**Wheeled programmable robot kit: product brief**

**Who it is for**
- Children from 8 up, at school and at home, who write their first programs and want to see them move.
- Our construction range sells well but has nothing that drives. Owners should be able to rebuild this with the parts they have.

**What it must do**
- Be built by a child with simple hand tools.
- Take programs from a tablet without a wire, or from a computer.
- Drive at 0.15 m/s or more and turn on the spot.
- Move like an animal: the rear hops at least 10 mm as it goes.
- Notice a wall ahead and follow a dark line on the floor.
- Carry 100 g of toy bricks.

**Limits**
- Fits a storage space of 250 x 190 x 150 mm in any position of its moving parts.
- At most 750 g with cells.
- 9 V nominal from household cells, changed without tools; 90 minutes of driving per set.
- Indoors, on hard floors and thin play mats.
- Toy standards EN 71-1 and EN IEC 62115.

**What it must fit**
- Our range: 4.2 mm holes on an 8 mm grid, M4 screws.
- Toy bricks: 4.8 mm studs at 8 mm pitch.
- Our sensor leads: six-pole modular plugs (6P6C).
- Computer lead: USB type B.

**Volume and cost**
- 20,000 a year.
- Factory cost of USD 30 or less, packed.

**Who makes it**
- We run machining, moulding, press work, finishing and board assembly. Regular suppliers cover castings, extrusions, springs, rubber, turned parts, motors, electronics and fasteners.

---

## What makes the rear hop

The hop sets the load on the drive, so it comes first. A third motor with crank legs would do it, but adds a drive to pay for. Wheels bored 5 mm off centre lift 10 mm, but can never roll level again. A grid beam bolted across each wheel needs no extra drive and comes off when the child wants a plain car.

The tyres are 63 mm across. As a beam's tip meets the floor ahead of the axle, the lever is √(tip radius² − 31.5²). At the brief's limits, 750 g plus 100 g of bricks, each tip carries at most 0.85 × 9.81 / 2 = 4.2 N.

| Beam | Tip radius | Lift | Torque per wheel |
|---|---|---|---|
| 7 holes | 28.2 mm | none | – |
| 9 holes | 36.2 mm | 4.7 mm | 0.07 N m |
| **11 holes** | 44.2 mm | 12.7 mm | 0.13 N m |
| 13 holes | 52.1 mm | 20.6 mm | 0.17 N m |

Only eleven holes lift enough within the 0.15 N m that the drive chosen below still gives on tired cells. The beam stands on 16 mm spacers, which put it 6 mm outside the tyre.

## Two motors that can climb onto the tips

One gear motor per wheel steers by speed difference and turns on the spot. A single motor with steered wheels cannot.

- **Ratio.** A bought 6 V plastic gear motor at 180:1 stalls at 0.27 N m. Behind its fuse it gives 0.22 N m at 1 A, and about 0.15 on tired cells, above the 0.13 needed. At 120:1 tired cells would give only 0.15 × 120/180 = 0.10 N m, too little to hop with bricks. The same motor at 48:1 would stall at 0.27 × 48/180 = 0.07 N m and stick on the first hop.
- **Speed.** 53 rpm unloaded on 63 mm tyres is 0.17 m/s.
- **Cost.** Metal gears and encoders are left out. Speed is open loop until the wheels get the angle sensors named in the check.
- **Shaft and bearings.** The beam's middle lies 27 mm outside the gearbox, whose plastic shells carry the shaft. Bending is 4.2 N × 27 mm = 113 N mm, about 11 MPa across the shaft's flats. Acetal yields at about 60 MPa, but the bending reverses with every turn, the drive's torque comes on top, and landing shocks are unknown: the shaft's life in hops has to be tested before release.
- **Beam.** 4.2 N × 28 mm at the bolt hole gives about 5 MPa.

## A nose that turns without scrubbing

The third point of support must roll sideways when the robot turns. A fixed roller would scrub, and a swivelling wheel kicks sideways on reversing. A 10 mm steel ball under an acetal cone rolls every way. Its cage has a 9.3 mm mouth, so the ball cannot fall out.

The ball sits low under the head and tilts the body 13.9° nose up. That keeps the forelegs off the floor: by estimate 5.9 mm on the tyres, and 1.8 mm when one beam alone lifts its side.

## A body children can bolt to

A moulded body would be light, but its holes would wear as children rebuild. Folded 1.5 mm aluminium gives hard grid holes in the deck and walls.

The head hangs on two identical Z brackets, one level and one upright. Their flanges are tapped, so the child needs no nut there. They are 2 mm thick for 2.9 turns of M4 thread; 1.5 mm would leave 2.1. The upper one carries the ultrasonic board. The face plate's tab is clamped between the two, and a 3 mm plate below takes the caster and the line board.

## Nine volts, and a lid over them

A 9 V block is small, but holds about 0.5 Ah. The motors draw about 2 × 0.3 A × 2/3 = 0.4 A from the battery and the electronics up to 0.25 A, so a block would not last 90 minutes. Six AA cells give the same voltage and, at roughly 1.3 Ah, about two hours.

The cells lie crosswise in a drawer that slides out of the rear and is held by a finger latch. Dividers between the cells tie the drawer's sides together against the contact springs.

Box, tray and cover stack on the deck. Four M4 x 35 screws pass 3 + 6 + 23 mm of plastic and end in tapped collars, 2.8 mm deep with the sheet: four turns. The cover carries two groups of 2 x 4 brick studs, and a springy tongue over the power button.

Pulse width holds the motors to 6 V. Each motor has its own resettable fuse.

## Seeing the wall and the line

Two 40 kHz cans look forward from the head. Two reflective heads stand behind the caster on 10 mm stand-offs, 6.5 mm above the floor and about 8 mm in a hop. Flat six-core cables, wired straight, run from the right-hand ports to both boards. The motor leads climb at the right rear corner, clear of the drawer.

## Materials and processes at 20,000 a year

Laser cutting and brake bending at two minutes a piece would take 670 hours for the chassis alone. Dies pay.

| Pieces | Material | Process | What it asks of the shape |
|---|---|---|---|
| Chassis, face plate, wings, brackets | 5052-H32 sheet | stamped and bent, anodised | holes beside bends drilled afterwards |
| Plate, beams | 5052-H32 | blanked, anodised | rims wide enough for the die's webs |
| Wheel hubs, battery box, drawer | ABS | injection moulded | draft; slides for the box's pocket and the drawer's cap |
| Tray, cover | PC | injection moulded | ports open to the cover's rim, so no slides |
| Caster base, cage | acetal | injection moulded | draft in the ball's room |
| Tyres | natural rubber | moulded | a bead on each side of the rim |
| Three boards | FR4 | etched, placed, soldered | – |
| Motors, ball, contacts, plugs, spacers, screws | – | bought | – |

## Building it, and getting back in

1. Build the head: ultrasonic board, brackets and face plate, then plate, line board with its lead plugged in, and caster. Screw it to the front wall from inside.
2. Bolt on the wings.
3. Close the board into its case. Stack box and case on the deck.
4. Bolt the motors inside the side walls. Slide in the filled drawer.
5. Stretch each tyre over its hub and press in the two beam bolts. Fit the wheel, its centre screw, the spacers and the beam, both beams at the same angle.
6. Plug in the other leads.

The hubs hold the bolt heads, so the beams come off with one spanner.

## Check against the brief

The model that follows does not yet have the wheels' angle sensors. They hold up its release, as the hop misses the brief without them.

| Target | Verdict |
|---|---|
| 250 x 190 x 150 mm | Met: 219 long with beams level, 154 wide, about 130 high in a hop |
| 750 g | Met by estimate: 650 g |
| Hop of 10 mm | Missed. Beams in step lift the rear 12.7 mm, but the open-loop motors drift apart: the middle of the rear then rises only about 6 mm. Each wheel needs a sensor for its beam's angle, so that the controller can keep the two in step. The kind of sensor, its place at the wheel, its lead and its cost have to be worked out. Tired cells to be tested: up to 0.13 N m needed with bricks, about 0.15 available. The gears' plastic teeth have to be tested in a stall on fresh cells |
| 0.15 m/s | To be tested; 0.17 m/s unloaded, which leaves little for the load |
| Turn on the spot | To be tested with the beams out of step |
| 100 g of bricks | Studs fitted; hopping as above |
| Wall and line | To be tested |
| Tablet and computer | Bluetooth and USB fitted; pairing to be tested |
| 9 V, cells changed without tools | Met: 6 × 1.5 V = 9 V, in a drawer that a finger unlatches |
| 90 minutes | To be tested; about two hours estimated |
| Floors and mats | To be tested on mats |
| Grid, studs, 6P6C, USB B | Met: 4.2 mm holes and 4.8 mm studs, both at 8 mm pitch, with 6P6C jacks and a USB B socket. Five holes in each side wall lie under the wings' holes; half a pitch off the grid, they would miss them by 4 mm |
| Built by a child | To be tested |
| Toy standards | To be tested |
| USD 30 | Not costed, and the angle sensors and current measurement add to it. Served by bought motors with plastic gears, one bracket used twice, dies, and a cover mould without slides |

Weak spots I accept, except where a test or check is named:
- The caster's cage clears the floor by 1.3 mm, so carpet is out.
- The ultrasonic cans look 14° upward and may miss low obstacles.
- A stalled motor draws barely more than its fuse's 1 A trip current, and less on tired cells. It could overheat, so the controller measures each motor's current by a shunt in its bridge and switches off one that stays stalled; the limit and delay have to be tested on fresh and tired cells.
- The M4 x 25 beam bolts stand 25 − (2 + 16 + 2.5 + 3.2) = 1.3 mm proud of their nuts, where M4 x 30 would stand 6.3 mm proud. The finger latch gives children access to the cells. Both need checking against the toy standards.
- Only 0.7 mm of plastic separates the rear case screws from the drawer's pocket. First mouldings have to be checked for full walls there, and for cracks once the screws are tight.
- Aluminium tips may mark soft floors. As the brief includes play mats, this has to be tested on them; if the tips leave marks, they need a softer cap, which isn't in the model.

design.py (build123d, millimetres) builds the pieces and their assembly, and ends with product, the parts list, where each made piece names the folder of its shop programs. Its other words: bodies: what moves as one, the first standing still; joins: how the copies of a body hold; joints: a tree, each at 0 in the pose drawn; holds_by: the pair that keeps a setting, or hand, or load; rolls: how it runs on the floor; cables: drawn only; order: each copy with the way it comes from, and how far; show: about six seconds of the product at work; along: threaded on before the wire is fixed; wobbles: wheels off centre; yearly: how many are made in a year; spec: the ratings, loads, sizes and flows of such a product; drives: what moves each axis. Part 1 of 2:

FILE: design.py
"""Sizes are in the chassis's frame: x to the robot's left, y rearward from the deck's front edge, z up from the deck."""
import functools
import math

from build123d import *


# Building system
GRID, HOLE_D, M4, M3_HOLE_D = 8, 4.2, 4, 3.2
SHEET, BEND_R, CORNER_R = 1.5, 1.5, 2
BEND = SHEET + BEND_R
BAR_T = 2.5
STRIP_W = 3 * GRID
SHORT_SCREW_L, CASTER_SCREW_L, BEAM_SCREW_L, CASE_SCREW_L = 9, 20, 25, 35
KIT_HEAD, CASE_HEAD = (7, 1.6), (8, 1.2)  # low cross-recessed heads: across, high
WHEEL_SCREW_L = 9.5

# Chassis
DECK_L, DECK_HALF, WALL_DEPTH = 120, 42.5, 36.5
WALL_X = DECK_HALF + BEND
ROWS = (15, 23, 31)  # depths of the walls' rows of holes
WINDOW = (56, 72)
FRONT_W, FRONT_DEPTH, LIP_L = 60, 35, 8.5
KEYHOLE_Y, KEYHOLE_D, KEYHOLE_SLOT = (20, 60), 13, 6
WALL_HOLES = [(4, 0), (12, 0), (28, 0), (36, 0), (68, 0), (76, 0), (4, 1), (44, 1), (12, 2), (28, 2), (36, 2), (68, 2), (76, 2)]  # y, row
WALL_CHAMFER = 12
HOOK_SLOT_Y, HOOK_SLOT = 76, (4, 5)
SHAFT_NOTCH = 6  # the wall steps up over the motor's shaft
AXLE_Y, AXLE_Z = 108, -ROWS[1]
CASE_SCREWS = [(x, y) for y in (4, 100) for x in (32, -32)]
COLLAR_H = 1.3  # tapped collars under the deck take the case screws
WING_SCREW_Y = 52

# Z bracket
BRACKET_L, FLANGE_H, FLANGE_HOLE = 36, 9.5, 5.5
BRACKET_T = 2  # thicker than the other sheet, for the M4 threads in its flanges; bent at a radius of one thickness

# Face plate
FACE_W, CHIN_W, CHIN_L, CHEEK_L = 99, 68, 25.5, 6
BROW_L, EAR_L, NOTCH_W, NOTCH_TOP_W = 9, 15, 50, 67
BROW_ANGLE, CHIN_ANGLE, CHIN_R = 55, 25, 8
FACE_TAB_L, NECK = 33, 0.5
SMILE_W, SMILE_TOP, SMILE_SAG, SMILE_SLOT = 16, 3.7, 3.5, 4.2

# Wing
WING_OUT, WING_ROOT = 22.5, 16.2
WING_KNEE, WING_TOP, WING_STEP = 21.5, 17.5, 1.5
WING_CHAMFER, WING_TOP_L, WING_KNEE_L = 6, 37, 51
TIP_ANGLE, TIP_R = 27, 6
TIP_OUTLINE = [(WING_STEP, 0), (WING_STEP, 16, 3), (27, 31.5, 3), (67, 33.5, 2), (65, 19, 3), (WING_KNEE_L, 0)]
GILL_FIRST, GILL_RUN, GILL_PITCH, GILL_W = (29, 15.5), (11, 12), 8.5, 4

# Beam and plate
BEAM_HOLES, BEAM_W = 11, 8.2  # 8 wide, widened for the die's webs
BEAM_ANGLE, BEAM_SCREW_R = 27.7, 2 * GRID
PLATE_HOLES, PLATE_T, PLATE_RIM, PLATE_R = (7, 3), 3, 4.6, 2.5  # a rim of 4, widened for the die's webs
PLATE_NOTCH = 31  # between the two ears; the line heads' leads and their controller stand in it
SPACER_D, SPACER_L = 7, 16

# TT gear motor: shaft 5.4 with flats 3.7, screws 17.5 apart
GEARBOX_T, GEARBOX_H, GEARBOX_NOSE, GEARBOX_TAIL = 18.8, 22.4, 11, 26
NECK_L, CAN_L, CAN_D, CAN_FLATS = 11, 13, 20, 15
MOTOR_SCREW, MOTOR_SCREW_PITCH, PIP_Y, PIP_D = 20.6, 17.5, 11, 4
SHAFT_D, SHAFT_FLATS, SHAFT_L, SHAFT_BORE = 5.4, 3.7, 9, 1.8

# Wheel
RIM_X, DISH, WEB_T = 60, 6, 2  # the rim's outer face, and how far the web lies behind it
WEB_BACK = -DISH - WEB_T
TYRE_R, TYRE_W, TYRE_LIP, TYRE_CROWN, TYRE_GRIP = 31.5, 16, 4, 1, 1.2  # the tyre is stretched 2 % over the rim
TREAD_Z = TYRE_LIP - TYRE_W / 2
BEAD_R = 27.5
RIM_R, RIM_L, RIM_T = 29.3, 10.5, 1.8  # the rim lies between the tyre's two beads
LEDGE_R, LEDGE_H, SCALLOPS, SCALLOP_R, SCALLOP_D = 21, 1, 12, 20.5, 8  # the shallow relief inside the rim
GUSSETS, GUSSET_T, GUSSET_L = 6, 1.4, 4.5
HUB_D, HUB_L, HUB_FLOOR, BOSS_D, BOSS_H = 9.4, 13.5, 2, 11, 3
BOLT_FLATS, BOLT_HEAD_H, BOLT_PLAY = 7, 2.8, 0.25  # ISO 4017 M4: pockets in the hub keep the heads from turning
CRUSH_D, CRUSH_L, CRUSH_GRIP = 1.2, 2.2, 0.15  # three ribs in each pocket grip the head, so that it stays in under about 50 N
SOCKET_Z = DECK_HALF + BEND_R + SHAFT_L - RIM_X

# Caster: z from the plate's underside. A steel ball rolls every way in a low-friction seat, so that it does not scrub in turns
CASTER_SCREW_X, CASTER_PAD, CASTER_FLANGE, CASTER_BASE = 2 * GRID, 3.5, 1.8, (50, 14)
CAGE_TOP = -CASTER_PAD - CASTER_FLANGE
CASTER_TRAIL, CASTER_DROP = GRID / 2, 23.5  # the ball's middle, behind the screws and below the plate
BALL_R, BALL_PLAY, SEAT_ANGLE, SEAT_LAND = 5, 0.25, 25, 1.4
CAGE_T, CAGE_LIP, CAGE_EAR_R, CAGE_PILOT = 1.3, 2.4, 4.5, 2.5  # the cage reaches past the ball's middle and keeps it in

# Battery box
BOX_HALF, BOX_L, BOX_H, POST_R, POST_HOLE_D = 30.5, 104, 23, 4, 4.3
POCKET_W, POCKET_H, POCKET_END, POCKET_R, MOUTH_CHAMFER = 58.2, 19.6, 1.8, 1, 0.6  # at the mouth
RIB_Y, RIB_X, RIB_T, RIB_HALF = (28, 44, 60, 76), 35.5, 1.6, 10.5
RAIL_X, RAIL_T, RAIL_RUNOUT, GUSSET_Y = 33.5, 3.6, 8, 93

# Battery drawer: y from the box's mouth, z from its open side, which slides on the pocket's floor
DRAWER_L, DRAWER_PLAY, DRAWER_T, DRAWER_EDGE = 101.5, 0.3, 1.4, 0.5
DRAWER_HALF, DRAWER_H, BAY_HALF, BAY_R = POCKET_W / 2 - DRAWER_PLAY, POCKET_H - DRAWER_PLAY, 26.8, 1
CAP_L, CAP_T, CAP_RIM = 5, 2, 1.6
LATCH_W, LATCH_T, LATCH_SLIT, LATCH_ROOT, PAD_L = 12, 2, 1.5, 24, 15  # the arm springs from the last divider; a finger on its pad frees it
BARB_H, BARB_RAMP, BARB_LAND = 1.4, 30, 0.6  # its back is square, and a pull on the drawer turns it further into the box's window
LEDGE_L, LATCH_PLAY, LATCH_TRAVEL = 4.2, 0.4, 4.4
GRIP_W, GRIP_T = 24, 2  # a shelf under the pad, to pinch it against
LEAD_HOLE, LEAD_X, LEAD_Z, LEAD_PITCH = (3.6, 1.8), -20, 15.4, 1.5
LEAD_EYE = (2, 3)  # the plus lead passes each divider by an eye, which is open through the closed side
CELLS, CELL_PITCH, CELL_D, CELL_L, CELL_PLAY = 6, 15, 14.3, 50.3, 0.1  # IEC LR6, at most 14.5 x 50.5
CELL_Z, CRADLE_X, CRADLE_T, CRADLE_Z = 7.45, 16, 1.2, 10.5
DIVIDER_T, DIVIDER_SLOT = 1.2, 1.3  # dividers between the cells tie the side walls against the contacts' springs; each is slotted for its link
CONTACT_T, CONTACT_H, CONTACT_GAP, CONTACT_SLOT, LUG = 0.3, 14, 2, 1.1, (3, 1.1)  # slide-in AA contacts
KEEPER, KEEPER_Z = (2.3, 4.4), 12.4  # the slotted blocks that take the contacts' corners

# Mouldings
DRAFT, FINE_DRAFT, SHUT_DRAFT, ROOT_R, LEAD_IN = 1, 0.5, 3.5, 0.5, 0.4

# Controller case
CASE_HALF, CASE_FRONT, CASE_REAR, CASE_R = 36.5, -1, 105.5, 4
TAIL_HALF, TAIL_Y = 27, 108.5
TRAY_H, TRAY_FLOOR, CASE_WALL, BRIM_H, BRIM_DRAFT = 6, 1.6, 2, 3, 2.5
SPIGOT_D, SPIGOT_H, CORNER_PAD = 6.6, 1.2, 4.6
PILLARS = [(x * s, y) for x, y in ((25, 24), (20.5, 100)) for s in (1, -1)]
PILLAR_D, PILOT_D, SEAT_D, WELL_D, WELL_H = 5.8, 2.5, 9, 6.2, 2.8
BOARD_PROPS = [(0, 30), (18, 62), (-18, 62), (0, 84)]
SCOOPS, SCOOP_LEAN = [(64.5, 100, 1.8), (20.5, 14, 1.2)], 30  # y, radius, depth
DOME = [  # y, half width at the foot, x and z of three creases (the cheek's edge, the foot of the bonnet's flank, the bonnet's edge), the crown's height
    (-0.7, 17.4, 16.1, 9, 15.1, 9.6, 14.4, 10.6, 11), (3, 22.6, 19.6, 10, 16.3, 11.6, 15.2, 13.5, 14), (8, 27.5, 23.6, 11, 17.9, 13.9, 16.6, 16.3, 16.9),
    (15, 31.9, 27.8, 12.1, 20.5, 16.4, 19, 18.8, 19.4), (24, 34.9, 31.8, 13.1, 24, 18.5, 22.6, 20.6, 21.1), (36, 36.1, 34.9, 13.9, 27.1, 20.2, 25.7, 21.9, 22.4),
    (50, 36.2, 35.4, 14.4, 28.6, 21.3, 27.2, 22.7, 23.2), (68, 36.2, 35.4, 14.5, 28.9, 22.1, 27.5, 23.5, 24), (88, 36.2, 35.4, 14.5, 28.9, 22.7, 27.5, 24.1, 24.6),
    (TAIL_Y - 0.3, 36.2, 35.4, 14.5, 28.9, 23, 27.5, 24.4, 24.9)]
CHEEK_BOW = 0.07  # of the cheek's width
NICHE_X, NICHE_Y, TAIL_SLOPE = 26.7, 95, ((103, 26), (109, 15))
BAND_RISE, BAND_IN, BAND_NOSE = 0.7, 13, 24
BAND_OUT = [(26.5, 66), (24, 37), (18.4, 23), (10, 17.6), (0, 16.8)]
TONGUE_HALF, TONGUE_SLOT, TONGUE_Y, TONGUE_ROOT = 9, 1.3, 39, 69
BUTTON_Y = 38
PLUNGER_D, PLUNGER_PLAY = 3.6, 0.4
GRILLE_PITCH, GRILLE, GRILLE_Y, SINK = 11.2, (5.6, 13), 8.5, 0.6
PORT_RIB, PORT_RIB_X = (5, 1.2), 32.5
STUD_D, STUD_TOP, STUD_X, STUD_Y = 4.8, 28, 20, 88  # toy brick studs, 4.8 at 8 pitch
FIN_X, FIN_T, FIN_START, FIN_RAMP, CHANNEL_Z = 8.5, 1.2, 84, 6, 22.8
PORT_Y, USB_Y, MOTOR_PORT_X, PORT_PLAY = (54, 70.5), 86, 11.5, 0.25

# Boards, and the parts on them: sizes are width, depth, height; pins are x, y, hole
BOARD_T, BOARD_PLAY, LEAD_L = 1.6, 0.4, 2.8
JACK = (13.2, 13, 11.6)  # 6P6C modular jack, short type with its latch up; pins and pegs as MJEA-660X1
JACK_MOUTH, JACK_DEPTH, JACK_SILL = [(9.9, 6.9), (6.2, 8.2), (4, 9.6)], 10.5, 1.3
JACK_PINS = [((k - 2.5) * 1.02, -10.84 + 2.54 * (k % 2), 0.9) for k in range(6)]
JACK_PEGS = [(6, -6, 2.3), (-6, -6, 2.3)]
FOOT_T = 0.3  # the top-entry jack is surface mounted, on six tails and two hold-down tabs: x, y, width, length
UPRIGHT_FEET = [*[((k - 2.5) * 1.27, -JACK[2] / 2, 0.5, 3) for k in range(6)], *[(s * JACK[0] / 2, 1.5, 3.6, 6) for s in (1, -1)]]
USB = (12, 16.3, 10.9)  # USB type B
USB_PINS = [(-1.25, -15, 0.95), (1.25, -15, 0.95), (1.25, -13, 0.95), (-1.25, -13, 0.95), (6.02, -10.3, 2.3), (-6.02, -10.3, 2.3)]  # VBUS, D-, D+, GND, shell
BARREL, BARREL_Z, BARREL_D = (9, 14.4, 11), 6.5, 5.5  # DC 5.5 x 2.1 with thin pins, as PJ-102AH
BARREL_PINS = [(0, -13.7, 1.6), (0, -7.7, 1.6), (-4.7, -10.7, 1.6)]
XH, XH_PLUG = (7.4, 11.5, 6.1), (5.7, 7.5, 4.1)  # JST XH, two poles
XH_PINS = [(1.25, -9.2, 1), (-1.25, -9.2, 1)]
SWITCH, STEM_H, SWITCH_TRAVEL, SWITCH_LATCHED = (8.5, 8.5, 8.5), 13.5, 2, 1.5
SWITCH_PINS = [(x, y, 0.9) for y in (2.7, -2.7) for x in (-2.5, 0, 2.5)]
EYE_D, EYE_L, EYE_BORE, EYE_X, EYE_Z = 16, 12, 12.6, 16, 14
EYE_PINS, LAMP_PINS = [(0, 5, 1.2), (0, -5, 1.2)], [(-1.27, 0, 0.9), (1.27, 0, 0.9)]
SONAR_HALF, SONAR_TOP, SONAR_WAIST, SONAR_FOOT, SONAR_JACK_Z = 27.5, 31, 4.5, (17, 12, -4.5), 17
HEAD, HEAD_X, HEAD_Y = (5.8, 10.2, 7), 6, -9.5  # TCRT5000L
HEAD_STAND = 10  # a moulded stand-off on its long leads brings it to 6.5 above the floor
HEAD_PINS = [(1.27, 2.75, 1), (-1.27, 2.75, 1), (1.27, -2.75, 1), (-1.27, -2.75, 1)]  # anode, cathode, collector, emitter
LINE_BOARD, LINE_JACK_Y = (24, 51), 26.3
LINE_WAIST = (6.5, -14.5, -20.5)  # half width, from y, to y
PLUG, SUPPLY_ELBOW, SUPPLY_TURN = (9.65, 12.5, 6.6), (8, 12), 45

# Where the head, the caster and the controller stand
HEAD_MID_Y = -BEND - BRACKET_L / 2
UPPER_BRACKET_Z = -ROWS[1] + FLANGE_HOLE - BRACKET_T
SONAR_Y, SONAR_Z = -BEND - BRACKET_L - BOARD_T, UPPER_BRACKET_Z + FLANGE_HOLE
PLATE_TOP = UPPER_BRACKET_Z - SHEET - BRACKET_L
PLATE_Y = HEAD_MID_Y - 2 * FLANGE_HOLE + BRACKET_T + GRID
CASTER_Y, CASTER_Z = PLATE_Y - GRID, PLATE_TOP - PLATE_T
LINE_Z = CASTER_Z - BOARD_T
COVER_Z = BOX_H + TRAY_H
BALL_Y, BALL_Z = CASTER_Y + CASTER_TRAIL, CASTER_Z - CASTER_DROP
RAKE = math.degrees(math.atan2(AXLE_Z - BALL_Z, AXLE_Y - BALL_Y) - math.asin((TYRE_R - BALL_R) / math.hypot(AXLE_Z - BALL_Z, AXLE_Y - BALL_Y)))
POSE = Pos(0, 0, TYRE_R) * Rot(-RAKE, 0, 0) * Pos(0, -AXLE_Y, -AXLE_Z)

# Seats of the soldered parts on their boards' top faces
SIDE_JACKS = [Location((s * (CASE_HALF - 0.3), y, 0), -90 * s) for s in (-1, 1) for y in PORT_Y]
USB_SEAT = Location((CASE_HALF - 0.3, USB_Y, 0), -90)
BARREL_SEAT = Pos(0, TAIL_Y, 0)
MOTOR_SEATS = [Pos(s * MOTOR_PORT_X, TAIL_Y, 0) for s in (1, -1)]
SWITCH_SEAT = Pos(0, BUTTON_Y, 0)
EYE_SEATS = [Pos(s * EYE_X, EYE_Z, 0) for s in (1, -1)]
SONAR_JACK_SEAT = Pos(0, SONAR_JACK_Z, 0)
HEAD_SEATS = [Pos(s * HEAD_X, HEAD_Y, 0) for s in (1, -1)]
LINE_JACK_SEAT = Pos(0, LINE_JACK_Y, 0)

ON_TOP, BELOW = (Align.CENTER, Align.CENTER, Align.MIN), (Align.CENTER, Align.CENTER, Align.MAX)
BEHIND = (Align.CENTER, Align.MAX, Align.MIN)


def outline(corners, holes=()):
    """A face through corners (x, y) or (x, y, radius), less round holes (x, y, d)."""
    area = sum(a[0] * b[1] - b[0] * a[1] for a, b in zip(corners, [*corners[1:], corners[0]]))
    with BuildSketch() as face:
        Polygon(*[c[:2] for c in corners[::1 if area > 0 else -1]], align=None)
        for x, y, radius in (c for c in corners if len(c) > 2):
            fillet(face.vertices().sort_by_distance((x, y, 0))[0], radius)
        for d in sorted({h[2] for h in holes}):
            with Locations(*[h[:2] for h in holes if h[2] == d]):
                Circle(d / 2, mode=Mode.SUBTRACT)
    return face.sketch


def both_sides(half):
    """The corners of a symmetric outline from those of its +x half."""
    return [*half, *[(-c[0], *c[1:]) for c in half[::-1]]]


def steps(count, middle=0):
    return [middle + (k - (count - 1) / 2) * GRID for k in range(count)]


def edge_of(panel, at, way):
    """The plane at a panel's edge whose y axis leaves the panel along way."""
    heading = panel.x_dir * way[0] + panel.y_dir * way[1]
    return Plane(panel.from_local_coords((*at, 0)), heading.cross(panel.z_dir), panel.z_dir)


def bend_axis(edge, angle, radius, t):
    return Axis(edge.origin + edge.z_dir * (t + radius if angle > 0 else -radius), edge.x_dir * math.copysign(1, angle))


def past_bend(edge, angle, radius=BEND_R, t=SHEET):
    axis = bend_axis(edge, angle, radius, t)
    turn = Axis((0, 0, 0), axis.direction)
    return Plane(axis.position + (edge.origin - axis.position).rotate(turn, abs(angle)), edge.x_dir, edge.z_dir.rotate(turn, abs(angle)))


def fold(edge, width, angle, radius=BEND_R, t=SHEET):
    """Adds a bend at a panel's edge, toward +z if the angle is positive, and gives the plane of the next panel."""
    section = Face.make_rect(width, t, Plane(edge.origin + edge.z_dir * t / 2, edge.x_dir, edge.y_dir))
    add(Solid.revolve(section, abs(angle), bend_axis(edge, angle, radius, t)))
    return past_bend(edge, angle, radius, t)


def panel(plane, sketch, t=SHEET):
    extrude(plane * sketch, t, dir=plane.z_dir)


def tab(width, length, holes):
    return outline(both_sides([(width / 2, 0), (width / 2, length, CORNER_R)]), holes)


# Sheet metal

DECK_PLANE = Plane((0, 0, -SHEET), (1, 0, 0), (0, 0, 1))


def deck_sketch():
    rows, columns = steps(15, DECK_L / 2), steps(11)
    spots = {(x, y) for x in columns for y in (*rows[:2], *rows[-2:])} | {(x, y) for x in (columns[0], columns[-1]) for y in rows}
    spots |= {(x, y) for x in (columns[1], columns[-2]) for y in (rows[2], rows[-3])}
    with BuildSketch() as deck:
        add(outline(both_sides([(DECK_HALF, 0), (DECK_HALF, DECK_L)]), [(*p, M4 if p in CASE_SCREWS else HOLE_D) for p in sorted(spots)]))
        with Locations((0, DECK_L / 2)):
            RectangleRounded(*WINDOW, CORNER_R, mode=Mode.SUBTRACT)
    return deck.sketch


def wall_sketch():
    """The right side wall: x runs rearward from its middle, y down from the deck."""
    motor = AXLE_Y - MOTOR_SCREW
    holes = [(y, ROWS[row], HOLE_D) for y, row in WALL_HOLES] + [(WING_SCREW_Y, z, HOLE_D) for z in ROWS[::2]]
    holes += [(motor, ROWS[1] + s * MOTOR_SCREW_PITCH / 2, M3_HOLE_D) for s in (1, -1)] + [(AXLE_Y - PIP_Y, ROWS[1], HOLE_D)]
    slots = [c for y in KEYHOLE_Y for c in ((y + KEYHOLE_SLOT / 2, WALL_DEPTH, CORNER_R), (y + KEYHOLE_SLOT / 2, ROWS[1]),
                                           (y - KEYHOLE_SLOT / 2, ROWS[1]), (y - KEYHOLE_SLOT / 2, WALL_DEPTH, CORNER_R))[::-1]]
    corners = [(0, BEND), (0, WALL_DEPTH - WALL_CHAMFER, 3), (WALL_CHAMFER, WALL_DEPTH, 3), *slots,
               (AXLE_Y - SHAFT_NOTCH, WALL_DEPTH, CORNER_R), (AXLE_Y - SHAFT_NOTCH, ROWS[1] - SHAFT_NOTCH, 5),
               (DECK_L, ROWS[1] - SHAFT_NOTCH, 3), (DECK_L, BEND)]
    with BuildSketch() as wall:
        add(outline(corners, holes))
        with Locations(*[(y, ROWS[1]) for y in KEYHOLE_Y]):
            Circle(KEYHOLE_D / 2, mode=Mode.SUBTRACT)
        with Locations((KEYHOLE_Y[0] + GRID / 2, ROWS[1])):
            SlotCenterToCenter(GRID, HOLE_D, mode=Mode.SUBTRACT)
        with Locations((HOOK_SLOT_Y, ROWS[1])):
            RectangleRounded(*HOOK_SLOT, 0.8, mode=Mode.SUBTRACT)
    return Pos(-DECK_L / 2, -BEND) * wall.sketch


def make_chassis(fold=fold):
    front_l = FRONT_DEPTH - 2 * BEND
    wall = wall_sketch()
    walls = {-1: wall, 1: mirror(wall, Plane.YZ)}
    with BuildPart() as chassis:
        panel(DECK_PLANE, deck_sketch())
        with BuildSketch(DECK_PLANE), Locations(*CASE_SCREWS):
            Circle((M4 + SHEET) / 2)
            Circle(M4 / 2, mode=Mode.SUBTRACT)
        extrude(amount=-COLLAR_H)
        for side, sketch in walls.items():
            panel(fold(edge_of(DECK_PLANE, (side * DECK_HALF, DECK_L / 2), (side, 0)), DECK_L, -90), sketch)
        front = fold(edge_of(DECK_PLANE, (0, 0), (0, -1)), FRONT_W, -90)
        panel(front, outline(both_sides([(FRONT_W / 2, 0), (FRONT_W / 2, front_l)]), [(x, z - BEND, HOLE_D) for x in steps(7) for z in ROWS[:2]]))
        lip = fold(edge_of(front, (0, front_l), (0, 1)), FRONT_W, -90)
        panel(lip, tab(FRONT_W, LIP_L, [(x, GRID / 2, HOLE_D) for x in steps(7)]))
    return chassis.part


BRACKET_TAPS = [Plane((x, s * BRACKET_L / 2, BRACKET_T / 2 - s * (FLANGE_HOLE - BRACKET_T / 2)), (1, 0, 0), (0, -s, 0)) for s in (1, -1) for x in steps(3)]


def make_bracket(fold=fold):
    bend = 2 * BRACKET_T
    half = BRACKET_L / 2 - bend
    with BuildPart() as bracket:
        panel(Plane.XY, outline(both_sides([(STRIP_W / 2, -half), (STRIP_W / 2, half)]), [(x, y, HOLE_D) for x in steps(3) for y in steps(3)]), BRACKET_T)
        for way in (1, -1):
            flange = fold(edge_of(Plane.XY, (0, way * half), (0, way)), STRIP_W, -90 * way, BRACKET_T, BRACKET_T)
            panel(flange, tab(STRIP_W, FLANGE_H - bend, []), BRACKET_T)
        with Locations(*BRACKET_TAPS):
            Cylinder(M4 / 2, bend, align=ON_TOP, mode=Mode.SUBTRACT)
    return bracket.part


BROW_PLANE = past_bend(edge_of(Plane.XY, (0, GRID / 2 - FACE_TAB_L), (0, -1)), -BROW_ANGLE)


def chin_sketch():
    with BuildSketch() as chin:
        add(outline(both_sides([(FACE_W / 2, 0), (FACE_W / 2, CHEEK_L, 5), (CHIN_W / 2, CHIN_L, 4)])))
        with BuildLine() as smile:
            ThreePointArc((-SMILE_W / 2, SMILE_TOP), (0, SMILE_TOP + SMILE_SAG), (SMILE_W / 2, SMILE_TOP))
        SlotArc(smile.edges()[0], SMILE_SLOT, mode=Mode.SUBTRACT)
    return chin.sketch


def make_face_plate(fold=fold):
    with BuildPart() as face:
        panel(BROW_PLANE, outline(both_sides([(STRIP_W / 2, 0), (STRIP_W / 2, NECK), (NOTCH_W / 2, NECK, CORNER_R), (NOTCH_TOP_W / 2, -EAR_L, 3),
                                              (FACE_W / 2, -EAR_L, 4), (FACE_W / 2, BROW_L)])))
        neck = fold(edge_of(BROW_PLANE, (0, 0), (0, -1)), STRIP_W, -BROW_ANGLE)
        panel(neck, tab(STRIP_W, FACE_TAB_L, [(x, y, HOLE_D) for x in steps(3) for y in steps(2, FACE_TAB_L - GRID)]))
        panel(fold(edge_of(BROW_PLANE, (0, BROW_L), (0, 1)), FACE_W, -CHIN_ANGLE, CHIN_R), chin_sketch())
    return face.part


BLADE_PLANE = Plane((WING_OUT - SHEET, -WING_ROOT, 0), (0, 1, 0), (1, 0, 0))


def tip_sketch():
    """The wing's tip: x runs forward from the middle of its bend."""
    with BuildSketch() as tip:
        add(outline(TIP_OUTLINE))
        with Locations(*[(GILL_FIRST[0] + GILL_RUN[0] / 2 + k * GILL_PITCH, GILL_FIRST[1] + GILL_RUN[1] / 2) for k in range(3)]):
            SlotCenterToCenter(math.hypot(*GILL_RUN), GILL_W, math.degrees(math.atan2(GILL_RUN[1], GILL_RUN[0])), mode=Mode.SUBTRACT)
    return Pos(-(WING_KNEE_L + WING_STEP) / 2, 0) * tip.sketch


def make_left_wing(fold=fold):
    leg_l, foot_l = WING_OUT - 2 * BEND, STRIP_W / 2 + WING_ROOT - BEND - BEND_R
    with BuildPart() as wing:
        panel(BLADE_PLANE, outline([(0, STRIP_W / 2), (-WING_CHAMFER, WING_TOP, 3), (-WING_TOP_L, WING_TOP, 4), (-WING_KNEE_L, -WING_KNEE),
                                    (-WING_STEP, -WING_KNEE), (-WING_STEP, -STRIP_W / 2, 1), (0, -STRIP_W / 2)]))
        leg = fold(edge_of(BLADE_PLANE, (0, 0), (1, 0)), STRIP_W, -90)
        panel(leg, outline(both_sides([(STRIP_W / 2, 0), (STRIP_W / 2, leg_l)])))
        foot = fold(edge_of(leg, (0, leg_l), (0, 1)), STRIP_W, 90)
        panel(foot, tab(STRIP_W, foot_l, [(x, y, HOLE_D) for x in steps(3) for y in steps(3, foot_l - STRIP_W / 2)]))
        panel(fold(edge_of(BLADE_PLANE, (-(WING_KNEE_L + WING_STEP) / 2, -WING_KNEE), (0, -1)), WING_KNEE_L - WING_STEP, -TIP_ANGLE, TIP_R), tip_sketch())
    return wing.part


def make_right_wing():
    with BuildPart() as wing:
        add(make_left_wing())
        mirror(about=Plane.YZ, mode=Mode.REPLACE)
    return wing.part


def make_beam():
    with BuildPart() as beam:
        with BuildSketch():
            RectangleRounded((BEAM_HOLES - 1) * GRID + BEAM_W, BEAM_W, CORNER_R)
            with GridLocations(GRID, GRID, BEAM_HOLES, 1):
                Circle(HOLE_D / 2, mode=Mode.SUBTRACT)
        extrude(amount=BAR_T)
    return beam.part


def make_plate():
    columns, rows = (steps(n) for n in PLATE_HOLES)
    side, end, floor = columns[-1] + PLATE_RIM, rows[-1] + PLATE_RIM, rows[-2] + PLATE_RIM
    holes = [(x, y, HOLE_D) for x in columns for y in rows if y < floor or abs(x) > PLATE_NOTCH / 2 + PLATE_RIM]
    with BuildPart() as plate:
        extrude(outline(both_sides([(side, -end, PLATE_R), (side, end, PLATE_R), (PLATE_NOTCH / 2, end, PLATE_R), (PLATE_NOTCH / 2, floor, PLATE_R)]), holes), PLATE_T)
    return plate.part


# Wheels and caster

def lean(length, angle=FINE_DRAFT):
    return length * math.tan(math.radians(angle))


def post(spots, d, z, height, draft=FINE_DRAFT, mode=Mode.ADD):
    """Round posts or holes that start at z and narrow along their height, up or down."""
    with Locations(*[Location((x, y, z), (0 if height > 0 else 180, 0, 0)) for x, y in spots]):
        if draft:
            Cone(d / 2, d / 2 - lean(abs(height), draft), abs(height), align=ON_TOP, mode=mode)
        else:
            Cylinder(d / 2, abs(height), align=ON_TOP, mode=mode)


def double_d(play=0.0):
    with BuildSketch() as section:
        Circle((SHAFT_D + play) / 2)
        Rectangle(2 * SHAFT_D, SHAFT_FLATS + play, mode=Mode.INTERSECT)
    return section.sketch


def make_hub():
    beam_holes, bore, seat = [(s * BEAM_SCREW_R, 0) for s in (1, -1)], RIM_R - RIM_T, SOCKET_Z + HUB_FLOOR
    wall = bore - lean(DISH, DRAFT)
    with BuildPart() as hub:
        section = [(0, seat), (HUB_D / 2 - 1, seat), (HUB_D / 2, -DISH), (wall, -DISH, WEB_T / 2), (bore, 0), (RIM_R, 0), (RIM_R - lean(RIM_L, DRAFT), -RIM_L),
                   (bore - lean(WEB_T, DRAFT), -RIM_L), (wall, WEB_BACK, WEB_T / 2), (HUB_D / 2, WEB_BACK, WEB_T / 2), (HUB_D / 2 - lean(HUB_L + WEB_BACK, DRAFT), -HUB_L), (0, -HUB_L)]
        revolve(Plane.XZ * outline(section), Axis.Z)
        with BuildPart():
            revolve(Plane.XZ * outline([(LEDGE_R, -DISH), (LEDGE_R + LEDGE_H, LEDGE_H - DISH), (wall - 0.8, LEDGE_H - DISH), (wall + 0.4, LEDGE_H + 1.2 - DISH), (wall + 0.4, -DISH)]), Axis.Z)
            with Locations((0, 0, -DISH)), PolarLocations(SCALLOP_R, SCALLOPS):
                Cone(SCALLOP_D / 2, SCALLOP_D / 2 + 0.6, LEDGE_H + 0.2, align=ON_TOP, mode=Mode.SUBTRACT)
        with BuildPart(mode=Mode.PRIVATE) as gusset:
            with BuildSketch(Plane.XY.offset(-DISH)), Locations((bore + 0.5, 0)):
                Rectangle(GUSSET_L + 0.5, GUSSET_T, align=(Align.MAX, Align.CENTER))
            extrude(amount=DISH, taper=DRAFT)
            split(bisect_by=Plane((bore - GUSSET_L, 0, LEDGE_H + 0.4 - DISH), z_dir=(-1, 0, 1.3)), keep=Keep.BOTTOM)
        with PolarLocations(0, GUSSETS, 180 / SCALLOPS):
            add(gusset.part)
        for x, y in beam_holes:
            boss = [(0, WEB_BACK), (BOSS_D / 2 + ROOT_R, WEB_BACK), (BOSS_D / 2, WEB_BACK - ROOT_R), (BOSS_D / 2 - lean(BOSS_H, DRAFT), WEB_BACK - BOSS_H), (0, WEB_BACK - BOSS_H)]
            revolve(Pos(x, y) * (Plane.XZ * outline(boss)), Axis((x, y, 0), (0, 0, 1)))
        with BuildSketch(Plane.XY.offset(WEB_BACK)), Locations(*beam_holes):
            RegularPolygon((BOLT_FLATS + BOLT_PLAY) / 2, 6, major_radius=False)
        extrude(amount=-2 * BOSS_H, taper=-DRAFT, mode=Mode.SUBTRACT)
        with Locations(*[Location((x, y, WEB_BACK), (180, 0, 0)) for x, y in beam_holes]), PolarLocations((BOLT_FLATS + CRUSH_D) / 2 - CRUSH_GRIP, 3, 30):
            Cone(CRUSH_D / 2, CRUSH_D / 2 - lean(CRUSH_L, DRAFT), CRUSH_L, align=ON_TOP)
            with Locations((0, 0, CRUSH_L)):
                Cone(CRUSH_D / 2 - lean(CRUSH_L, DRAFT), CRUSH_D / 8, BOSS_H - CRUSH_L, align=ON_TOP)
        post(beam_holes, HOLE_D + 0.2, WEB_BACK, WEB_T, mode=Mode.SUBTRACT)
        extrude(Plane.XY.offset(SOCKET_Z) * double_d(0.1), -HUB_L, taper=-0.6, mode=Mode.SUBTRACT)  # takes the TT motor's shaft
        post([(0, 0)], SHAFT_D + 1, -HUB_L, 1.3, 45, Mode.SUBTRACT)
        post([(0, 0)], 2.5, SOCKET_Z, HUB_FLOOR, 0, Mode.SUBTRACT)
    return hub.part


def make_tyre():
    inner, outer, shoulder, seat = TYRE_LIP - TYRE_W, TYRE_LIP, TYRE_R - TYRE_CROWN, RIM_R - TYRE_GRIP / 2
    with BuildPart() as tyre:
        with BuildSketch(Plane.XZ) as section:
            with BuildLine():
                Polyline((shoulder, outer), (BEAD_R, outer), (BEAD_R, 0), (seat, 0), (seat - lean(RIM_L, DRAFT), -RIM_L), (BEAD_R, -RIM_L),
                         (BEAD_R, inner), (shoulder, inner))
                ThreePointArc((shoulder, inner), (TYRE_R, TREAD_Z), (shoulder, outer))
            make_face()
            fillet([v for v in section.vertices() if abs(v.X - shoulder) < 0.01], 1.8)
            fillet([v for v in section.vertices() if abs(v.X - BEAD_R) < 0.01], 0.5)
        revolve(axis=Axis.Z)
    return tyre.part


CASTER_SCREWS = [(s * CASTER_SCREW_X, -CASTER_TRAIL) for s in (1, -1)]
CAGE_BORE = BALL_R + BALL_PLAY + lean(CASTER_DROP + CAGE_TOP, DRAFT)
CAGE_RIM = CAGE_BORE + CAGE_T + 1.2


def make_caster_base():
    """A flange on two posts, with a pilot for the cage and a cone that bears on the ball."""
    slope = math.radians(SEAT_ANGLE)
    on_cone = lambda r: BALL_R / math.cos(slope) - r * math.tan(slope) - CASTER_DROP
    inner, outer = (BALL_R * math.sin(slope) + s * SEAT_LAND / 2 for s in (-1, 1))
    pilot, reach = CAGE_BORE - 0.1, lean(CASTER_DROP + CAGE_TOP - BALL_R)
    with BuildPart() as base:
        with BuildSketch(Plane.XY.offset(CAGE_TOP)):
            with Locations((0, -CASTER_TRAIL)):
                RectangleRounded(*CASTER_BASE, CORNER_R)
            Circle(CAGE_RIM)
        extrude(amount=CASTER_FLANGE, taper=DRAFT)
        rings = [(0, -CASTER_PAD), (0, CAGE_TOP), (inner - reach, CAGE_TOP, ROOT_R), (inner, on_cone(inner)), (outer, on_cone(outer)), (outer + reach, CAGE_TOP, ROOT_R),
                 (pilot - CAGE_T, CAGE_TOP, ROOT_R), (pilot - CAGE_T + lean(CAGE_PILOT, DRAFT), CAGE_TOP - CAGE_PILOT), (pilot - LEAD_IN, CAGE_TOP - CAGE_PILOT),
                 (pilot - lean(CAGE_PILOT, DRAFT), CAGE_TOP - CAGE_PILOT + LEAD_IN), (pilot, CAGE_TOP), (pilot, -CASTER_PAD)]
        revolve(Plane.XZ * outline(rings), Axis.Z)
        post(CASTER_SCREWS, SPACER_D, -CASTER_PAD, CASTER_PAD, DRAFT)
        post(CASTER_SCREWS, HOLE_D + 0.2, 0, CAGE_TOP, mode=Mode.SUBTRACT)
    return base.part


def cage_room():
    waist, lip = BALL_R + BALL_PLAY, -CASTER_DROP - CAGE_LIP
    mouth = math.sqrt(waist ** 2 - CAGE_LIP ** 2)
    with BuildPart() as room:
        revolve(Plane.XZ * outline([(0, CAGE_TOP), (CAGE_BORE + LEAD_IN, CAGE_TOP), (CAGE_BORE - lean(LEAD_IN, DRAFT), CAGE_TOP - LEAD_IN), (waist, lip + CAGE_LIP / 2, BALL_R - 1),
                                    (mouth, lip), (0, lip)]), Axis.Z)
    return room.part


def make_caster_cage():
    under, lip, outer = CAGE_TOP - CASTER_FLANGE, -CASTER_DROP - CAGE_LIP, CAGE_BORE + CAGE_T
    waist = outer - lean(CASTER_DROP + under, DRAFT)
    with BuildPart() as cage:
        with BuildSketch(Plane.XY.offset(CAGE_TOP)):
            with Locations((0, -CASTER_TRAIL)):
                SlotCenterToCenter(2 * CASTER_SCREW_X, 2 * CAGE_EAR_R)
            Circle(CAGE_RIM)
        extrude(amount=-CASTER_FLANGE, taper=DRAFT)
        revolve(Plane.XZ * outline([(0, under), (outer + 0.8, under), (outer, under - 0.8), (waist, lip + CAGE_LIP / 2, BALL_R - 2), (waist - 0.8, lip, ROOT_R), (0, lip)]), Axis.Z)
        add(cage_room(), mode=Mode.SUBTRACT)
        post(CASTER_SCREWS, HOLE_D + 0.2, under, CASTER_FLANGE, mode=Mode.SUBTRACT)
    return cage.part


# Battery box

def box_pocket():
    mouth = Plane.XZ.offset(-BOX_L)
    with BuildPart() as pocket:
        with BuildSketch(mouth), Locations((0, BOX_H / 2)):
            Rectangle(POCKET_W, POCKET_H)
        extrude(amount=BOX_L - POCKET_END, taper=FINE_DRAFT)
        fillet(pocket.edges().sort_by(SortBy.LENGTH)[-4:], POCKET_R)
        fillet(pocket.faces().sort_by(Axis.Y)[0].edges(), ROOT_R)
        with BuildSketch(mouth), Locations((0, BOX_H / 2)):
            RectangleRounded(POCKET_W + 2 * MOUTH_CHAMFER, POCKET_H + 2 * MOUTH_CHAMFER, POCKET_R + MOUTH_CHAMFER)
        extrude(amount=MOUTH_CHAMFER + 0.2, taper=45)
    return pocket.part


BARB_L = BARB_LAND + BARB_H / math.tan(math.radians(BARB_RAMP))


def make_battery_box(hollow=True):
    middle = Plane.XY.offset(BOX_H / 2)
    post_x, post_y = CASE_SCREWS[0]
    with BuildPart() as box:
        with BuildSketch(middle) as plan:
            add(outline(both_sides([(BOX_HALF, post_y), (BOX_HALF, BOX_L + 1)])))
            with Locations((0, post_y)):
                SlotCenterToCenter(2 * post_x, 2 * POST_R)
            with Locations(*CASE_SCREWS[2:]):
                Circle(POST_R - 0.2)
        extrude(amount=BOX_H / 2, taper=DRAFT)
        split(bisect_by=Plane.XZ.offset(-BOX_L), keep=Keep.TOP)
        for side in (1, -1):
            for y in RIB_Y:
                with BuildPart() as rib:
                    with BuildSketch(middle):
                        with Locations((side * (RIB_X + BOX_HALF - 1) / 2, y)):
                            Rectangle(RIB_X - BOX_HALF + 1, RIB_T)
                    extrude(amount=RIB_HALF, taper=DRAFT)
                    fillet(rib.edges().filter_by(Axis.Y).group_by(Axis.Z)[-1].sort_by(Axis.X)[-1 if side > 0 else 0], 3)
        rail = [(BOX_HALF - 0.5, RIB_Y[0] - RAIL_RUNOUT), (RAIL_X, RIB_Y[0]), (RAIL_X, RIB_Y[-1]), (BOX_HALF - 0.5, RIB_Y[-1] + RAIL_RUNOUT / 2)]
        gusset = [(BOX_HALF - 0.5, GUSSET_Y), (post_x + POST_R - 1, CASE_SCREWS[2][1] - 1)]
        for band in (rail, gusset):
            extrude(middle * outline(both_sides(band)), RAIL_T / 2, taper=DRAFT)
        post(CASE_SCREWS, POST_HOLE_D + 2 * lean(BOX_H / 2), BOX_H, -BOX_H / 2, mode=Mode.SUBTRACT)
        mirror(about=middle)
        with Locations((0, BOX_L - LEDGE_L, BOX_H)):
            Box(LATCH_W + 1.5, BARB_L + 2 * LATCH_PLAY, 2, align=(Align.CENTER, Align.MAX, Align.MAX), mode=Mode.SUBTRACT)
        if hollow:
            add(box_pocket(), mode=Mode.SUBTRACT)
    return box.part


DRAWER_TOP = Plane((0, 0, DRAWER_H), (1, 0, 0), (0, -lean(1, 2 * FINE_DRAFT), 1))  # the closed side follows the pocket's ceiling
CAP_FACE = Plane((0, 0, (POCKET_H - BOX_H) / 2), (1, 0, 0), (0, 1, -lean(1)))
BAY_FRONT = DRAWER_T - DRAWER_L
CELL_Y = [BAY_FRONT + (k + 0.5) * CELL_PITCH for k in range(CELLS)]
DIVIDER_Y = [y + CELL_PITCH / 2 for y in CELL_Y[:-1]]
CONTACT_X = BAY_HALF - lean(CELL_Z + CONTACT_H / 2) - CONTACT_T
CONTACTS = [*[(-1 if k % 2 else 1, y, 2) for k, y in enumerate(DIVIDER_Y)], (-1, CELL_Y[0], 1), (-1, CELL_Y[-1], 1)]  # side, y, cells: five links, plus, minus
GRIP_Z = DRAWER_H - LATCH_T - LATCH_TRAVEL


def drawer_skin():
    """The solid that goes into the box, with the latch's barb."""
    edge = Plane.XY.offset(DRAWER_EDGE) * outline(both_sides([(DRAWER_HALF - lean(DRAWER_L), -DRAWER_L, 1.5), (DRAWER_HALF, CAP_T / 2)]))
    back = -LEDGE_L - LATCH_PLAY
    with BuildPart() as skin:
        extrude(edge, DRAWER_H, taper=FINE_DRAFT)
        split(bisect_by=DRAWER_TOP, keep=Keep.BOTTOM)
        fillet([e for e in skin.faces().sort_by(Axis.Z)[-1].edges() if e.center().Y < 0], 0.8)
        extrude(edge, -DRAWER_EDGE, taper=45)
        barb = [(back, -0.5), (back, BARB_H), (back - BARB_LAND, BARB_H), (back - BARB_L, 0), (back - BARB_L, -0.5)]
        extrude(DRAWER_TOP.location * (Plane.YZ * outline(barb)), LATCH_W / 2, both=True)
    return skin.part

def drawer_bay():
    """The room for the cells, less its cradles, dividers and the contacts' seats, and the slits beside the latch."""
    with BuildPart() as bay:
        extrude(outline(both_sides([(BAY_HALF, BAY_FRONT, BAY_R), (BAY_HALF, 0, BAY_R)])), DRAWER_H, taper=FINE_DRAFT)
        split(bisect_by=DRAWER_TOP.offset(-DRAWER_T), keep=Keep.BOTTOM)
        with BuildPart(mode=Mode.SUBTRACT):
            with BuildSketch(Plane.XY.offset(CRADLE_Z)), Locations(*[(s * CRADLE_X, -DRAWER_L / 2) for s in (1, -1)]):
                Rectangle(CRADLE_T, DRAWER_L + 2)
            extrude(amount=DRAWER_H, taper=-FINE_DRAFT)
            with Locations(*[(0, y, CELL_Z) for y in CELL_Y]):
                Cylinder(CELL_D / 2 + CELL_PLAY, 2 * BAY_HALF, rotation=(0, 90, 0), mode=Mode.SUBTRACT)
        with BuildPart(mode=Mode.SUBTRACT):
            with BuildSketch(Plane.XY.offset(CRADLE_Z)), Locations(*[(0, y) for y in DIVIDER_Y]):
                Rectangle(2 * DRAWER_HALF, DIVIDER_T)
            extrude(amount=DRAWER_H, taper=-FINE_DRAFT)
            with BuildSketch(), Locations(*[(s * BAY_HALF, y) for s, y, cells in CONTACTS if cells == 2]):
                Rectangle(2 * DIVIDER_SLOT, CELL_PITCH)
            extrude(amount=CELL_Z + CONTACT_H / 2, taper=FINE_DRAFT, mode=Mode.SUBTRACT)
        fillet(bay.faces().filter_by(DRAWER_TOP).edges(), DRAWER_T / 2)
        ends = sorted({(s, round(y + k * cells * CELL_PITCH / 2, 3)) for s, y, cells in CONTACTS for k in (1, -1)})
        seats = [(s * BAY_HALF, y) for s, y in ends]
        with BuildPart(mode=Mode.SUBTRACT):
            with BuildSketch(Plane.XY.offset(KEEPER_Z)), Locations(*seats):
                Rectangle(2 * KEEPER[0], KEEPER[1])
            extrude(amount=DRAWER_H - KEEPER_Z, taper=-FINE_DRAFT)
            with BuildSketch(Plane.XY.offset(2 * DRAWER_EDGE)), Locations(*seats):
                Rectangle(2 * CONTACT_SLOT, CONTACT_GAP - 2 * lean(KEEPER_Z))
            extrude(amount=KEEPER_Z, taper=-FINE_DRAFT)
            for s, y, cells in CONTACTS:
                with Locations((s * (CONTACT_X + CONTACT_T), y, CELL_Z)):
                    Box(2 * CONTACT_SLOT, cells * CELL_PITCH - CONTACT_GAP, CONTACT_H, mode=Mode.SUBTRACT)
        arm = [(-LATCH_ROOT - 6, 0), (-LATCH_ROOT - 6, -DRAWER_T), (-LATCH_ROOT - 2, -LATCH_T), (1, -LATCH_T), (1, 0)]
        extrude(DRAWER_TOP.location * (Plane.YZ * outline(arm)), LATCH_W / 2, both=True, mode=Mode.SUBTRACT)
        with BuildSketch(Plane.XY.offset(GRIP_Z + LATCH_T)), Locations(*[(s * (LATCH_W + LATCH_SLIT) / 2, -LATCH_ROOT / 2) for s in (1, -1)]):
            RectangleRounded(LATCH_SLIT, LATCH_ROOT, LATCH_SLIT / 3)
        extrude(amount=DRAWER_H - GRIP_Z)
    return bay.part


def cap_openings():
    """The window round the latch and the hole for the leads."""
    with BuildPart() as openings:
        with BuildSketch(Plane.XZ.offset(1)):
            with Locations((0, GRIP_Z + LATCH_T / 2)):
                RectangleRounded(LATCH_W + 2 * LATCH_SLIT, BOX_H - GRIP_Z, ROOT_R, align=(Align.CENTER, Align.MIN))
            with Locations((LEAD_X, LEAD_Z)):
                SlotOverall(*LEAD_HOLE)
        extrude(amount=-CAP_L - 2, taper=-FINE_DRAFT)
        add(latch_pad(), mode=Mode.SUBTRACT)
    return openings.part


def lead_eyes():
    with BuildPart() as eyes:
        with BuildSketch(Plane.XY.offset(LEAD_Z - LEAD_HOLE[1] / 2)), Locations(*[(LEAD_X + LEAD_PITCH / 2, y) for y in DIVIDER_Y]):
            RectangleRounded(*LEAD_EYE, ROOT_R)
        extrude(amount=BOX_H - LEAD_Z, taper=-SHUT_DRAFT)
    return eyes.part


def latch_pad():
    with BuildPart() as pad:
        with BuildSketch(Plane.XZ.offset(2)), Locations((0, DRAWER_H - lean(2, 2 * FINE_DRAFT) - LATCH_T / 2)):
            Rectangle(LATCH_W, LATCH_T)
        extrude(amount=-PAD_L - 2, taper=FINE_DRAFT)
        fillet(pad.faces().sort_by(Axis.Y)[-1].edges().sort_by(SortBy.LENGTH)[:2], 2)
    return pad.part


def make_battery_drawer():
    size = (2 * BOX_HALF, BOX_H - 2 * DRAWER_PLAY)
    with BuildPart() as drawer:
        with BuildSketch(Plane.XZ), Locations((0, POCKET_H / 2)):
            RectangleRounded(*size, 2)
        extrude(amount=-CAP_L, taper=DRAFT)
        split(bisect_by=CAP_FACE, keep=Keep.TOP)
        with BuildSketch(Plane.XZ.offset(-CAP_L)), Locations((0, POCKET_H / 2)):
            RectangleRounded(*[side - 2 * CAP_RIM for side in size], 0.8)
        extrude(amount=CAP_L - CAP_T, taper=DRAFT, mode=Mode.SUBTRACT)
        with BuildSketch(Plane.XZ.offset(-CAP_T)), Locations((0, GRIP_Z - GRIP_T / 2)):
            Rectangle(GRIP_W, GRIP_T)
        extrude(amount=CAP_T - PAD_L - 1, taper=FINE_DRAFT)
        fillet(drawer.faces().sort_by(Axis.Y)[-1].edges().sort_by(SortBy.LENGTH)[:2], 3)
        add(drawer_skin())
        add(drawer_bay(), mode=Mode.SUBTRACT)
        add(cap_openings(), mode=Mode.SUBTRACT)
        add(lead_eyes(), mode=Mode.SUBTRACT)
        add(latch_pad())
    return drawer.part


# Controller case

def case_plan(inset=0.0):
    half, tail = CASE_HALF - inset, TAIL_HALF - inset
    return outline(both_sides([(half, CASE_FRONT + inset, CASE_R), (half, CASE_REAR - inset, CASE_R), (tail + 1, CASE_REAR - inset, 1), (tail - 1, TAIL_Y - inset, 2)]))


def board_plan(play=0.0):
    """The room inside the tray, between the corner pads."""
    inset = CASE_WALL + play
    (pad_x, front), (_, rear) = CASE_SCREWS[0], CASE_SCREWS[2]
    half, neck, pad = CASE_HALF - inset, pad_x - CORNER_PAD - play, CORNER_PAD + play
    return outline(both_sides([(neck, CASE_FRONT + inset, 1), (neck, front + pad, 4), (half, front + pad, 1), (half, rear - pad, 1), (TAIL_HALF - inset, rear - pad, 2),
                               (TAIL_HALF - inset, TAIL_Y - inset, 1)]))


def tray_skin():
    with BuildPart() as skin:
        extrude(Plane.XY.offset(TRAY_H) * case_plan(), -TRAY_H, taper=DRAFT)
        for side in (1, -1):
            for y, radius, depth in SCOOPS:
                with Locations(Location((side * (CASE_HALF - depth), y, 0), (0, side * SCOOP_LEAN, 0)) * Pos(side * radius, 0, 0)):
                    Cylinder(radius, 2 * TRAY_H, rotation=(0, 0, 90), mode=Mode.SUBTRACT)
        post(PILLARS, WELL_D, 0, WELL_H, DRAFT, Mode.SUBTRACT)
    return skin.part


def make_tray():
    seat = TRAY_H - BOARD_T
    with BuildPart() as tray:
        add(tray_skin())
        with BuildPart(mode=Mode.SUBTRACT) as pocket:
            extrude(Plane.XY.offset(TRAY_H) * board_plan(), TRAY_FLOOR - TRAY_H, taper=DRAFT)
            fillet(pocket.faces().sort_by(Axis.Z)[0].edges(), ROOT_R)
        post(PILLARS, SEAT_D, TRAY_FLOOR, seat - TRAY_FLOOR, DRAFT)
        post(BOARD_PROPS, 2.4, TRAY_FLOOR, seat - TRAY_FLOOR, DRAFT)
        post(CASE_SCREWS, SPIGOT_D, TRAY_H, SPIGOT_H, 3)
        post(PILLARS, WELL_D, 0, WELL_H, DRAFT, Mode.SUBTRACT)
        post(PILLARS, M3_HOLE_D, seat, -seat, 0, Mode.SUBTRACT)
        post(CASE_SCREWS, POST_HOLE_D + 0.1, TRAY_H + SPIGOT_H, -TRAY_H - SPIGOT_H, mode=Mode.SUBTRACT)
    return tray.part


def dome_section(y, half, knee, valley, brow, height, tilt, floor):
    """Wall, cheek, the bonnet's flank and its crown, which meet in creases."""
    foot, run = Vector(half + (knee.X - half) * (floor - 1) / (knee.Y - 1), floor), valley - knee
    cheek = (knee + valley) / 2 + Vector(run.Y, -run.X) * 2 * CHEEK_BOW
    flip = lambda p: Vector(-p.X, p.Y)
    curves = [(foot, knee), (knee, cheek, valley), (valley, brow)]
    curves += [(brow, Vector(0, 2 * height - brow.Y), flip(brow)), *[[flip(p) for p in c[::-1]] for c in curves[::-1]], (flip(foot), foot)]
    plane = Plane((0, y, 0), (1, 0, 0), (0, -1, math.tan(math.radians(tilt))))
    return plane * Wire([Edge.make_bezier(*c) if len(c) > 2 else Edge.make_line(*c) for c in curves])


def dome_row(y):
    """The dome's sizes at y and their slopes, on curves through DOME that never overshoot."""
    rates = [[(v - u) / (b[0] - a[0]) for u, v in zip(a[1:], b[1:])] for a, b in zip(DOME, DOME[1:])]
    slopes = [rates[0], *([2 * p * q / (p + q) if p * q > 0 else 0 for p, q in zip(a, b)] for a, b in zip(rates, rates[1:])), rates[-1]]
    k = max(i for i, row in enumerate(DOME[:-1]) if row[0] <= y + 1e-6)
    h = DOME[k + 1][0] - DOME[k][0]
    t = (y - DOME[k][0]) / h
    ends = list(zip(DOME[k][1:], DOME[k + 1][1:], slopes[k], slopes[k + 1]))
    return ([a + (b - a) * t * t * (3 - 2 * t) + h * t * (1 - t) * (p * (1 - t) - q * t) for a, b, p, q in ends],
            [6 * (b - a) / h * t * (1 - t) + p * (1 - t) * (1 - 3 * t) + q * t * (3 * t - 2) for a, b, p, q in ends])


@functools.cache
def dome(wall=0.0, count=16):
    """The cover's shell as a solid, or the room a wall's thickness inside it."""
    start, end, sections = DOME[0][0] + wall, DOME[-1][0] - wall, []
    for k in range(count):
        t = k / (count - 1)
        y = start + (end - start) * t * (0.4 + 0.6 * t)
        (half, *creases, height), (spread, *_, rise) = dome_row(y)
        knee, valley, brow = (Vector(*creases[i:i + 2]) for i in (0, 2, 4))
        inward, down = wall * math.hypot(1, spread), wall * math.hypot(1, rise)
        sections.append(dome_section(y, half - inward, knee - Vector(0.9 * inward, 0.5 * down), valley - Vector(0.8 * inward, 0.75 * down), brow - Vector(0.8 * inward, down), height - down,
                                     SHUT_DRAFT * (1 - 2 * t), -1 if wall else 1))
    return Solid.make_loft(sections)


def tail_cuts(wall=0.0):
    """The niches of the rear screws, the slope of the tail and the channel between the fins."""
    x, y = NICHE_X - wall, NICHE_Y - wall
    (top_y, top_z), (low_y, low_z) = TAIL_SLOPE
    with BuildPart() as cuts:
        for side in (1, -1):
            niche = [(side * x, y, 4 + wall), (side * 50, y), (side * 50, 120), (side * x, 120)]
            extrude(Plane.XY.offset(-2) * outline(niche), 35, taper=-DRAFT)
        extrude(Plane.YZ * outline([(top_y - wall * 1.15, top_z), (low_y - wall * 1.15, low_z), (120, low_z), (120, top_z)]), 40, both=True)
        channel = [(FIN_START - FIN_RAMP, top_z - wall), (FIN_START + FIN_RAMP, CHANNEL_Z - wall), (120, CHANNEL_Z - wall), (120, top_z), ]
        extrude(Plane.YZ * outline(channel), FIN_X + wall / 2, both=True)
    return cuts.part


def u_shape(half, centre, end):
    with BuildSketch() as shape:
        with Locations((0, centre)):
            Circle(half)
            Rectangle(2 * half, end - centre, align=(Align.CENTER, Align.MIN))
    return shape.sketch


def band_sketch():
    """The raised band round the tongue, and the ribs between the ports."""
    half, start = BAND_OUT[0]
    with BuildSketch() as band:
        with BuildLine():
            Spline(*BAND_OUT, *[(-x, y) for x, y in BAND_OUT[-2::-1]], tangents=((0, -1), (0, 1)))
            Polyline((-half, start), (-half, TAIL_Y - 2), (half, TAIL_Y - 2), (half, start))
        make_face()
        add(u_shape(BAND_IN, BAND_NOSE + BAND_IN, TAIL_Y), mode=Mode.SUBTRACT)
        with Locations(*[(s * PORT_RIB_X, y) for s in (1, -1) for y in (sum(PORT_Y) / 2, (PORT_Y[1] + USB_Y) / 2)]):
            RectangleRounded(*PORT_RIB, ROOT_R)
    return band.sketch


def sunk_fields():
    """The grille on the nose."""
    with BuildPart() as fields:
        with BuildSketch(Plane.XY.offset(BRIM_H)):
            with Locations((0, GRILLE_Y)), GridLocations(GRILLE_PITCH, 0, 3, 1):
                RectangleRounded(*GRILLE, 2.4)
        extrude(amount=STUD_TOP)
        add(Pos(0, 0, -SINK * 1.3) * dome(), mode=Mode.SUBTRACT)
    return fields.part


@functools.cache
def cover_skin():
    with BuildPart() as band:
        extrude(Plane.XY.offset(2 * BRIM_H) * band_sketch(), STUD_TOP)
        add(Pos(0, 0, BAND_RISE) * dome(), mode=Mode.INTERSECT)
    with BuildPart() as skin:
        add(dome())
        add(band.part)
        add(sunk_fields(), mode=Mode.SUBTRACT)
        add(tail_cuts(), mode=Mode.SUBTRACT)
        extrude(case_plan(), BRIM_H, taper=BRIM_DRAFT)
        for side in (1, -1):
            with BuildPart():
                with BuildSketch(Plane.XY.offset(CHANNEL_Z - 8)):
                    with Locations((side * FIN_X, (FIN_START + TAIL_Y - 1) / 2)):
                        Rectangle(FIN_T + 0.2, TAIL_Y - 1 - FIN_START)
                extrude(amount=STUD_TOP - CHANNEL_Z + 8, taper=FINE_DRAFT)
                extrude(Plane.YZ * outline([(FIN_START - 1, CHANNEL_Z + 1), (FIN_START + FIN_RAMP, STUD_TOP + 0.5), (FIN_START - 1, STUD_TOP + 0.5)]), 20, both=True, mode=Mode.SUBTRACT)
            with BuildPart() as studs:
                with Locations((side * STUD_X, STUD_Y, STUD_TOP)), GridLocations(GRID, GRID, 2, 4):
                    Cylinder(STUD_D / 2, 5, align=BELOW)
                fillet(studs.edges().group_by(Axis.Z)[-1], 0.4)
    return skin.part


@functools.cache
def cover_room():
    """All that is hollow in the cover: its inside, ports, tongue slot and screw holes."""
    with BuildPart() as room:
        add(dome(CASE_WALL))
        add(tail_cuts(CASE_WALL), mode=Mode.SUBTRACT)
        post(PILLARS, PILLAR_D + 2 * lean(STUD_TOP + 2), STUD_TOP, -STUD_TOP - 2, mode=Mode.SUBTRACT)
        post([(0, BUTTON_Y)], PLUNGER_D, STUD_TOP, STEM_H + PLUNGER_PLAY - STUD_TOP, mode=Mode.SUBTRACT)
        for (x, y), depth in zip(PILLARS, (14, 14, 21, 21)):
            post([(x, y)], PILOT_D, -1, depth)
            post([(x, y)], PILOT_D + 2 * LEAD_IN + 0.2, -0.1, LEAD_IN + 0.3, 45)
        for seat, (width, _, height) in [*[(s, JACK) for s in SIDE_JACKS], (USB_SEAT, USB), (BARREL_SEAT, BARREL), *[(s, XH) for s in MOTOR_SEATS]]:
            with BuildSketch(Plane(seat * Pos(0, -1.5, -1))):
                Rectangle(width + 2 * PORT_PLAY + 2 * lean(height, DRAFT), 6)
            extrude(amount=height + PORT_PLAY + 1, taper=DRAFT)
        with BuildSketch(Plane.XY.offset(STEM_H)):
            add(u_shape(TONGUE_HALF + TONGUE_SLOT, TONGUE_Y, TONGUE_ROOT))
            add(u_shape(TONGUE_HALF, TONGUE_Y, TONGUE_ROOT), mode=Mode.SUBTRACT)
        extrude(amount=STUD_TOP - STEM_H)
        post(CASE_SCREWS, SPIGOT_D + 0.5, -1, SPIGOT_H + 1.1, 3)
        post(CASE_SCREWS, POST_HOLE_D, -1, BRIM_H + 1, 0)
    return room.part


def make_cover():
    with BuildPart() as cover:
        add(cover_skin())
        add(cover_room(), mode=Mode.SUBTRACT)
    return cover.part


# Circuit boards

def drilled(*parts):
    """The holes (x, y, d) for parts given as (seat, pins)."""
    return [(*tuple((seat * Pos(x, y)).position)[:2], d) for seat, pins in parts for x, y, d in pins]


MAIN_PARTS = [*[(s, JACK_PINS + JACK_PEGS) for s in SIDE_JACKS], (USB_SEAT, USB_PINS), (BARREL_SEAT, BARREL_PINS), *[(s, XH_PINS) for s in MOTOR_SEATS], (SWITCH_SEAT, SWITCH_PINS)]
SONAR_MOUNTS = [(x, 0) for x in steps(3)]
LINE_MOUNTS = [(x, y) for x in (GRID, -GRID) for y in (0, GRID)]


def sonar_plan():
    hip, foot, bottom = SONAR_FOOT
    return outline(both_sides([(foot, bottom, 2), (hip, SONAR_WAIST, 2), (SONAR_HALF, SONAR_WAIST, 3), (SONAR_HALF, SONAR_TOP, 3)]))


def line_plan():
    (side, end), (waist, front, rear) = (size / 2 for size in LINE_BOARD), LINE_WAIST
    return outline(both_sides([(side, -end, 1), (side, rear, 1), (waist, rear, 1.5), (waist, front, 1.5), (side, front, 1), (side, end, 1.5)]))
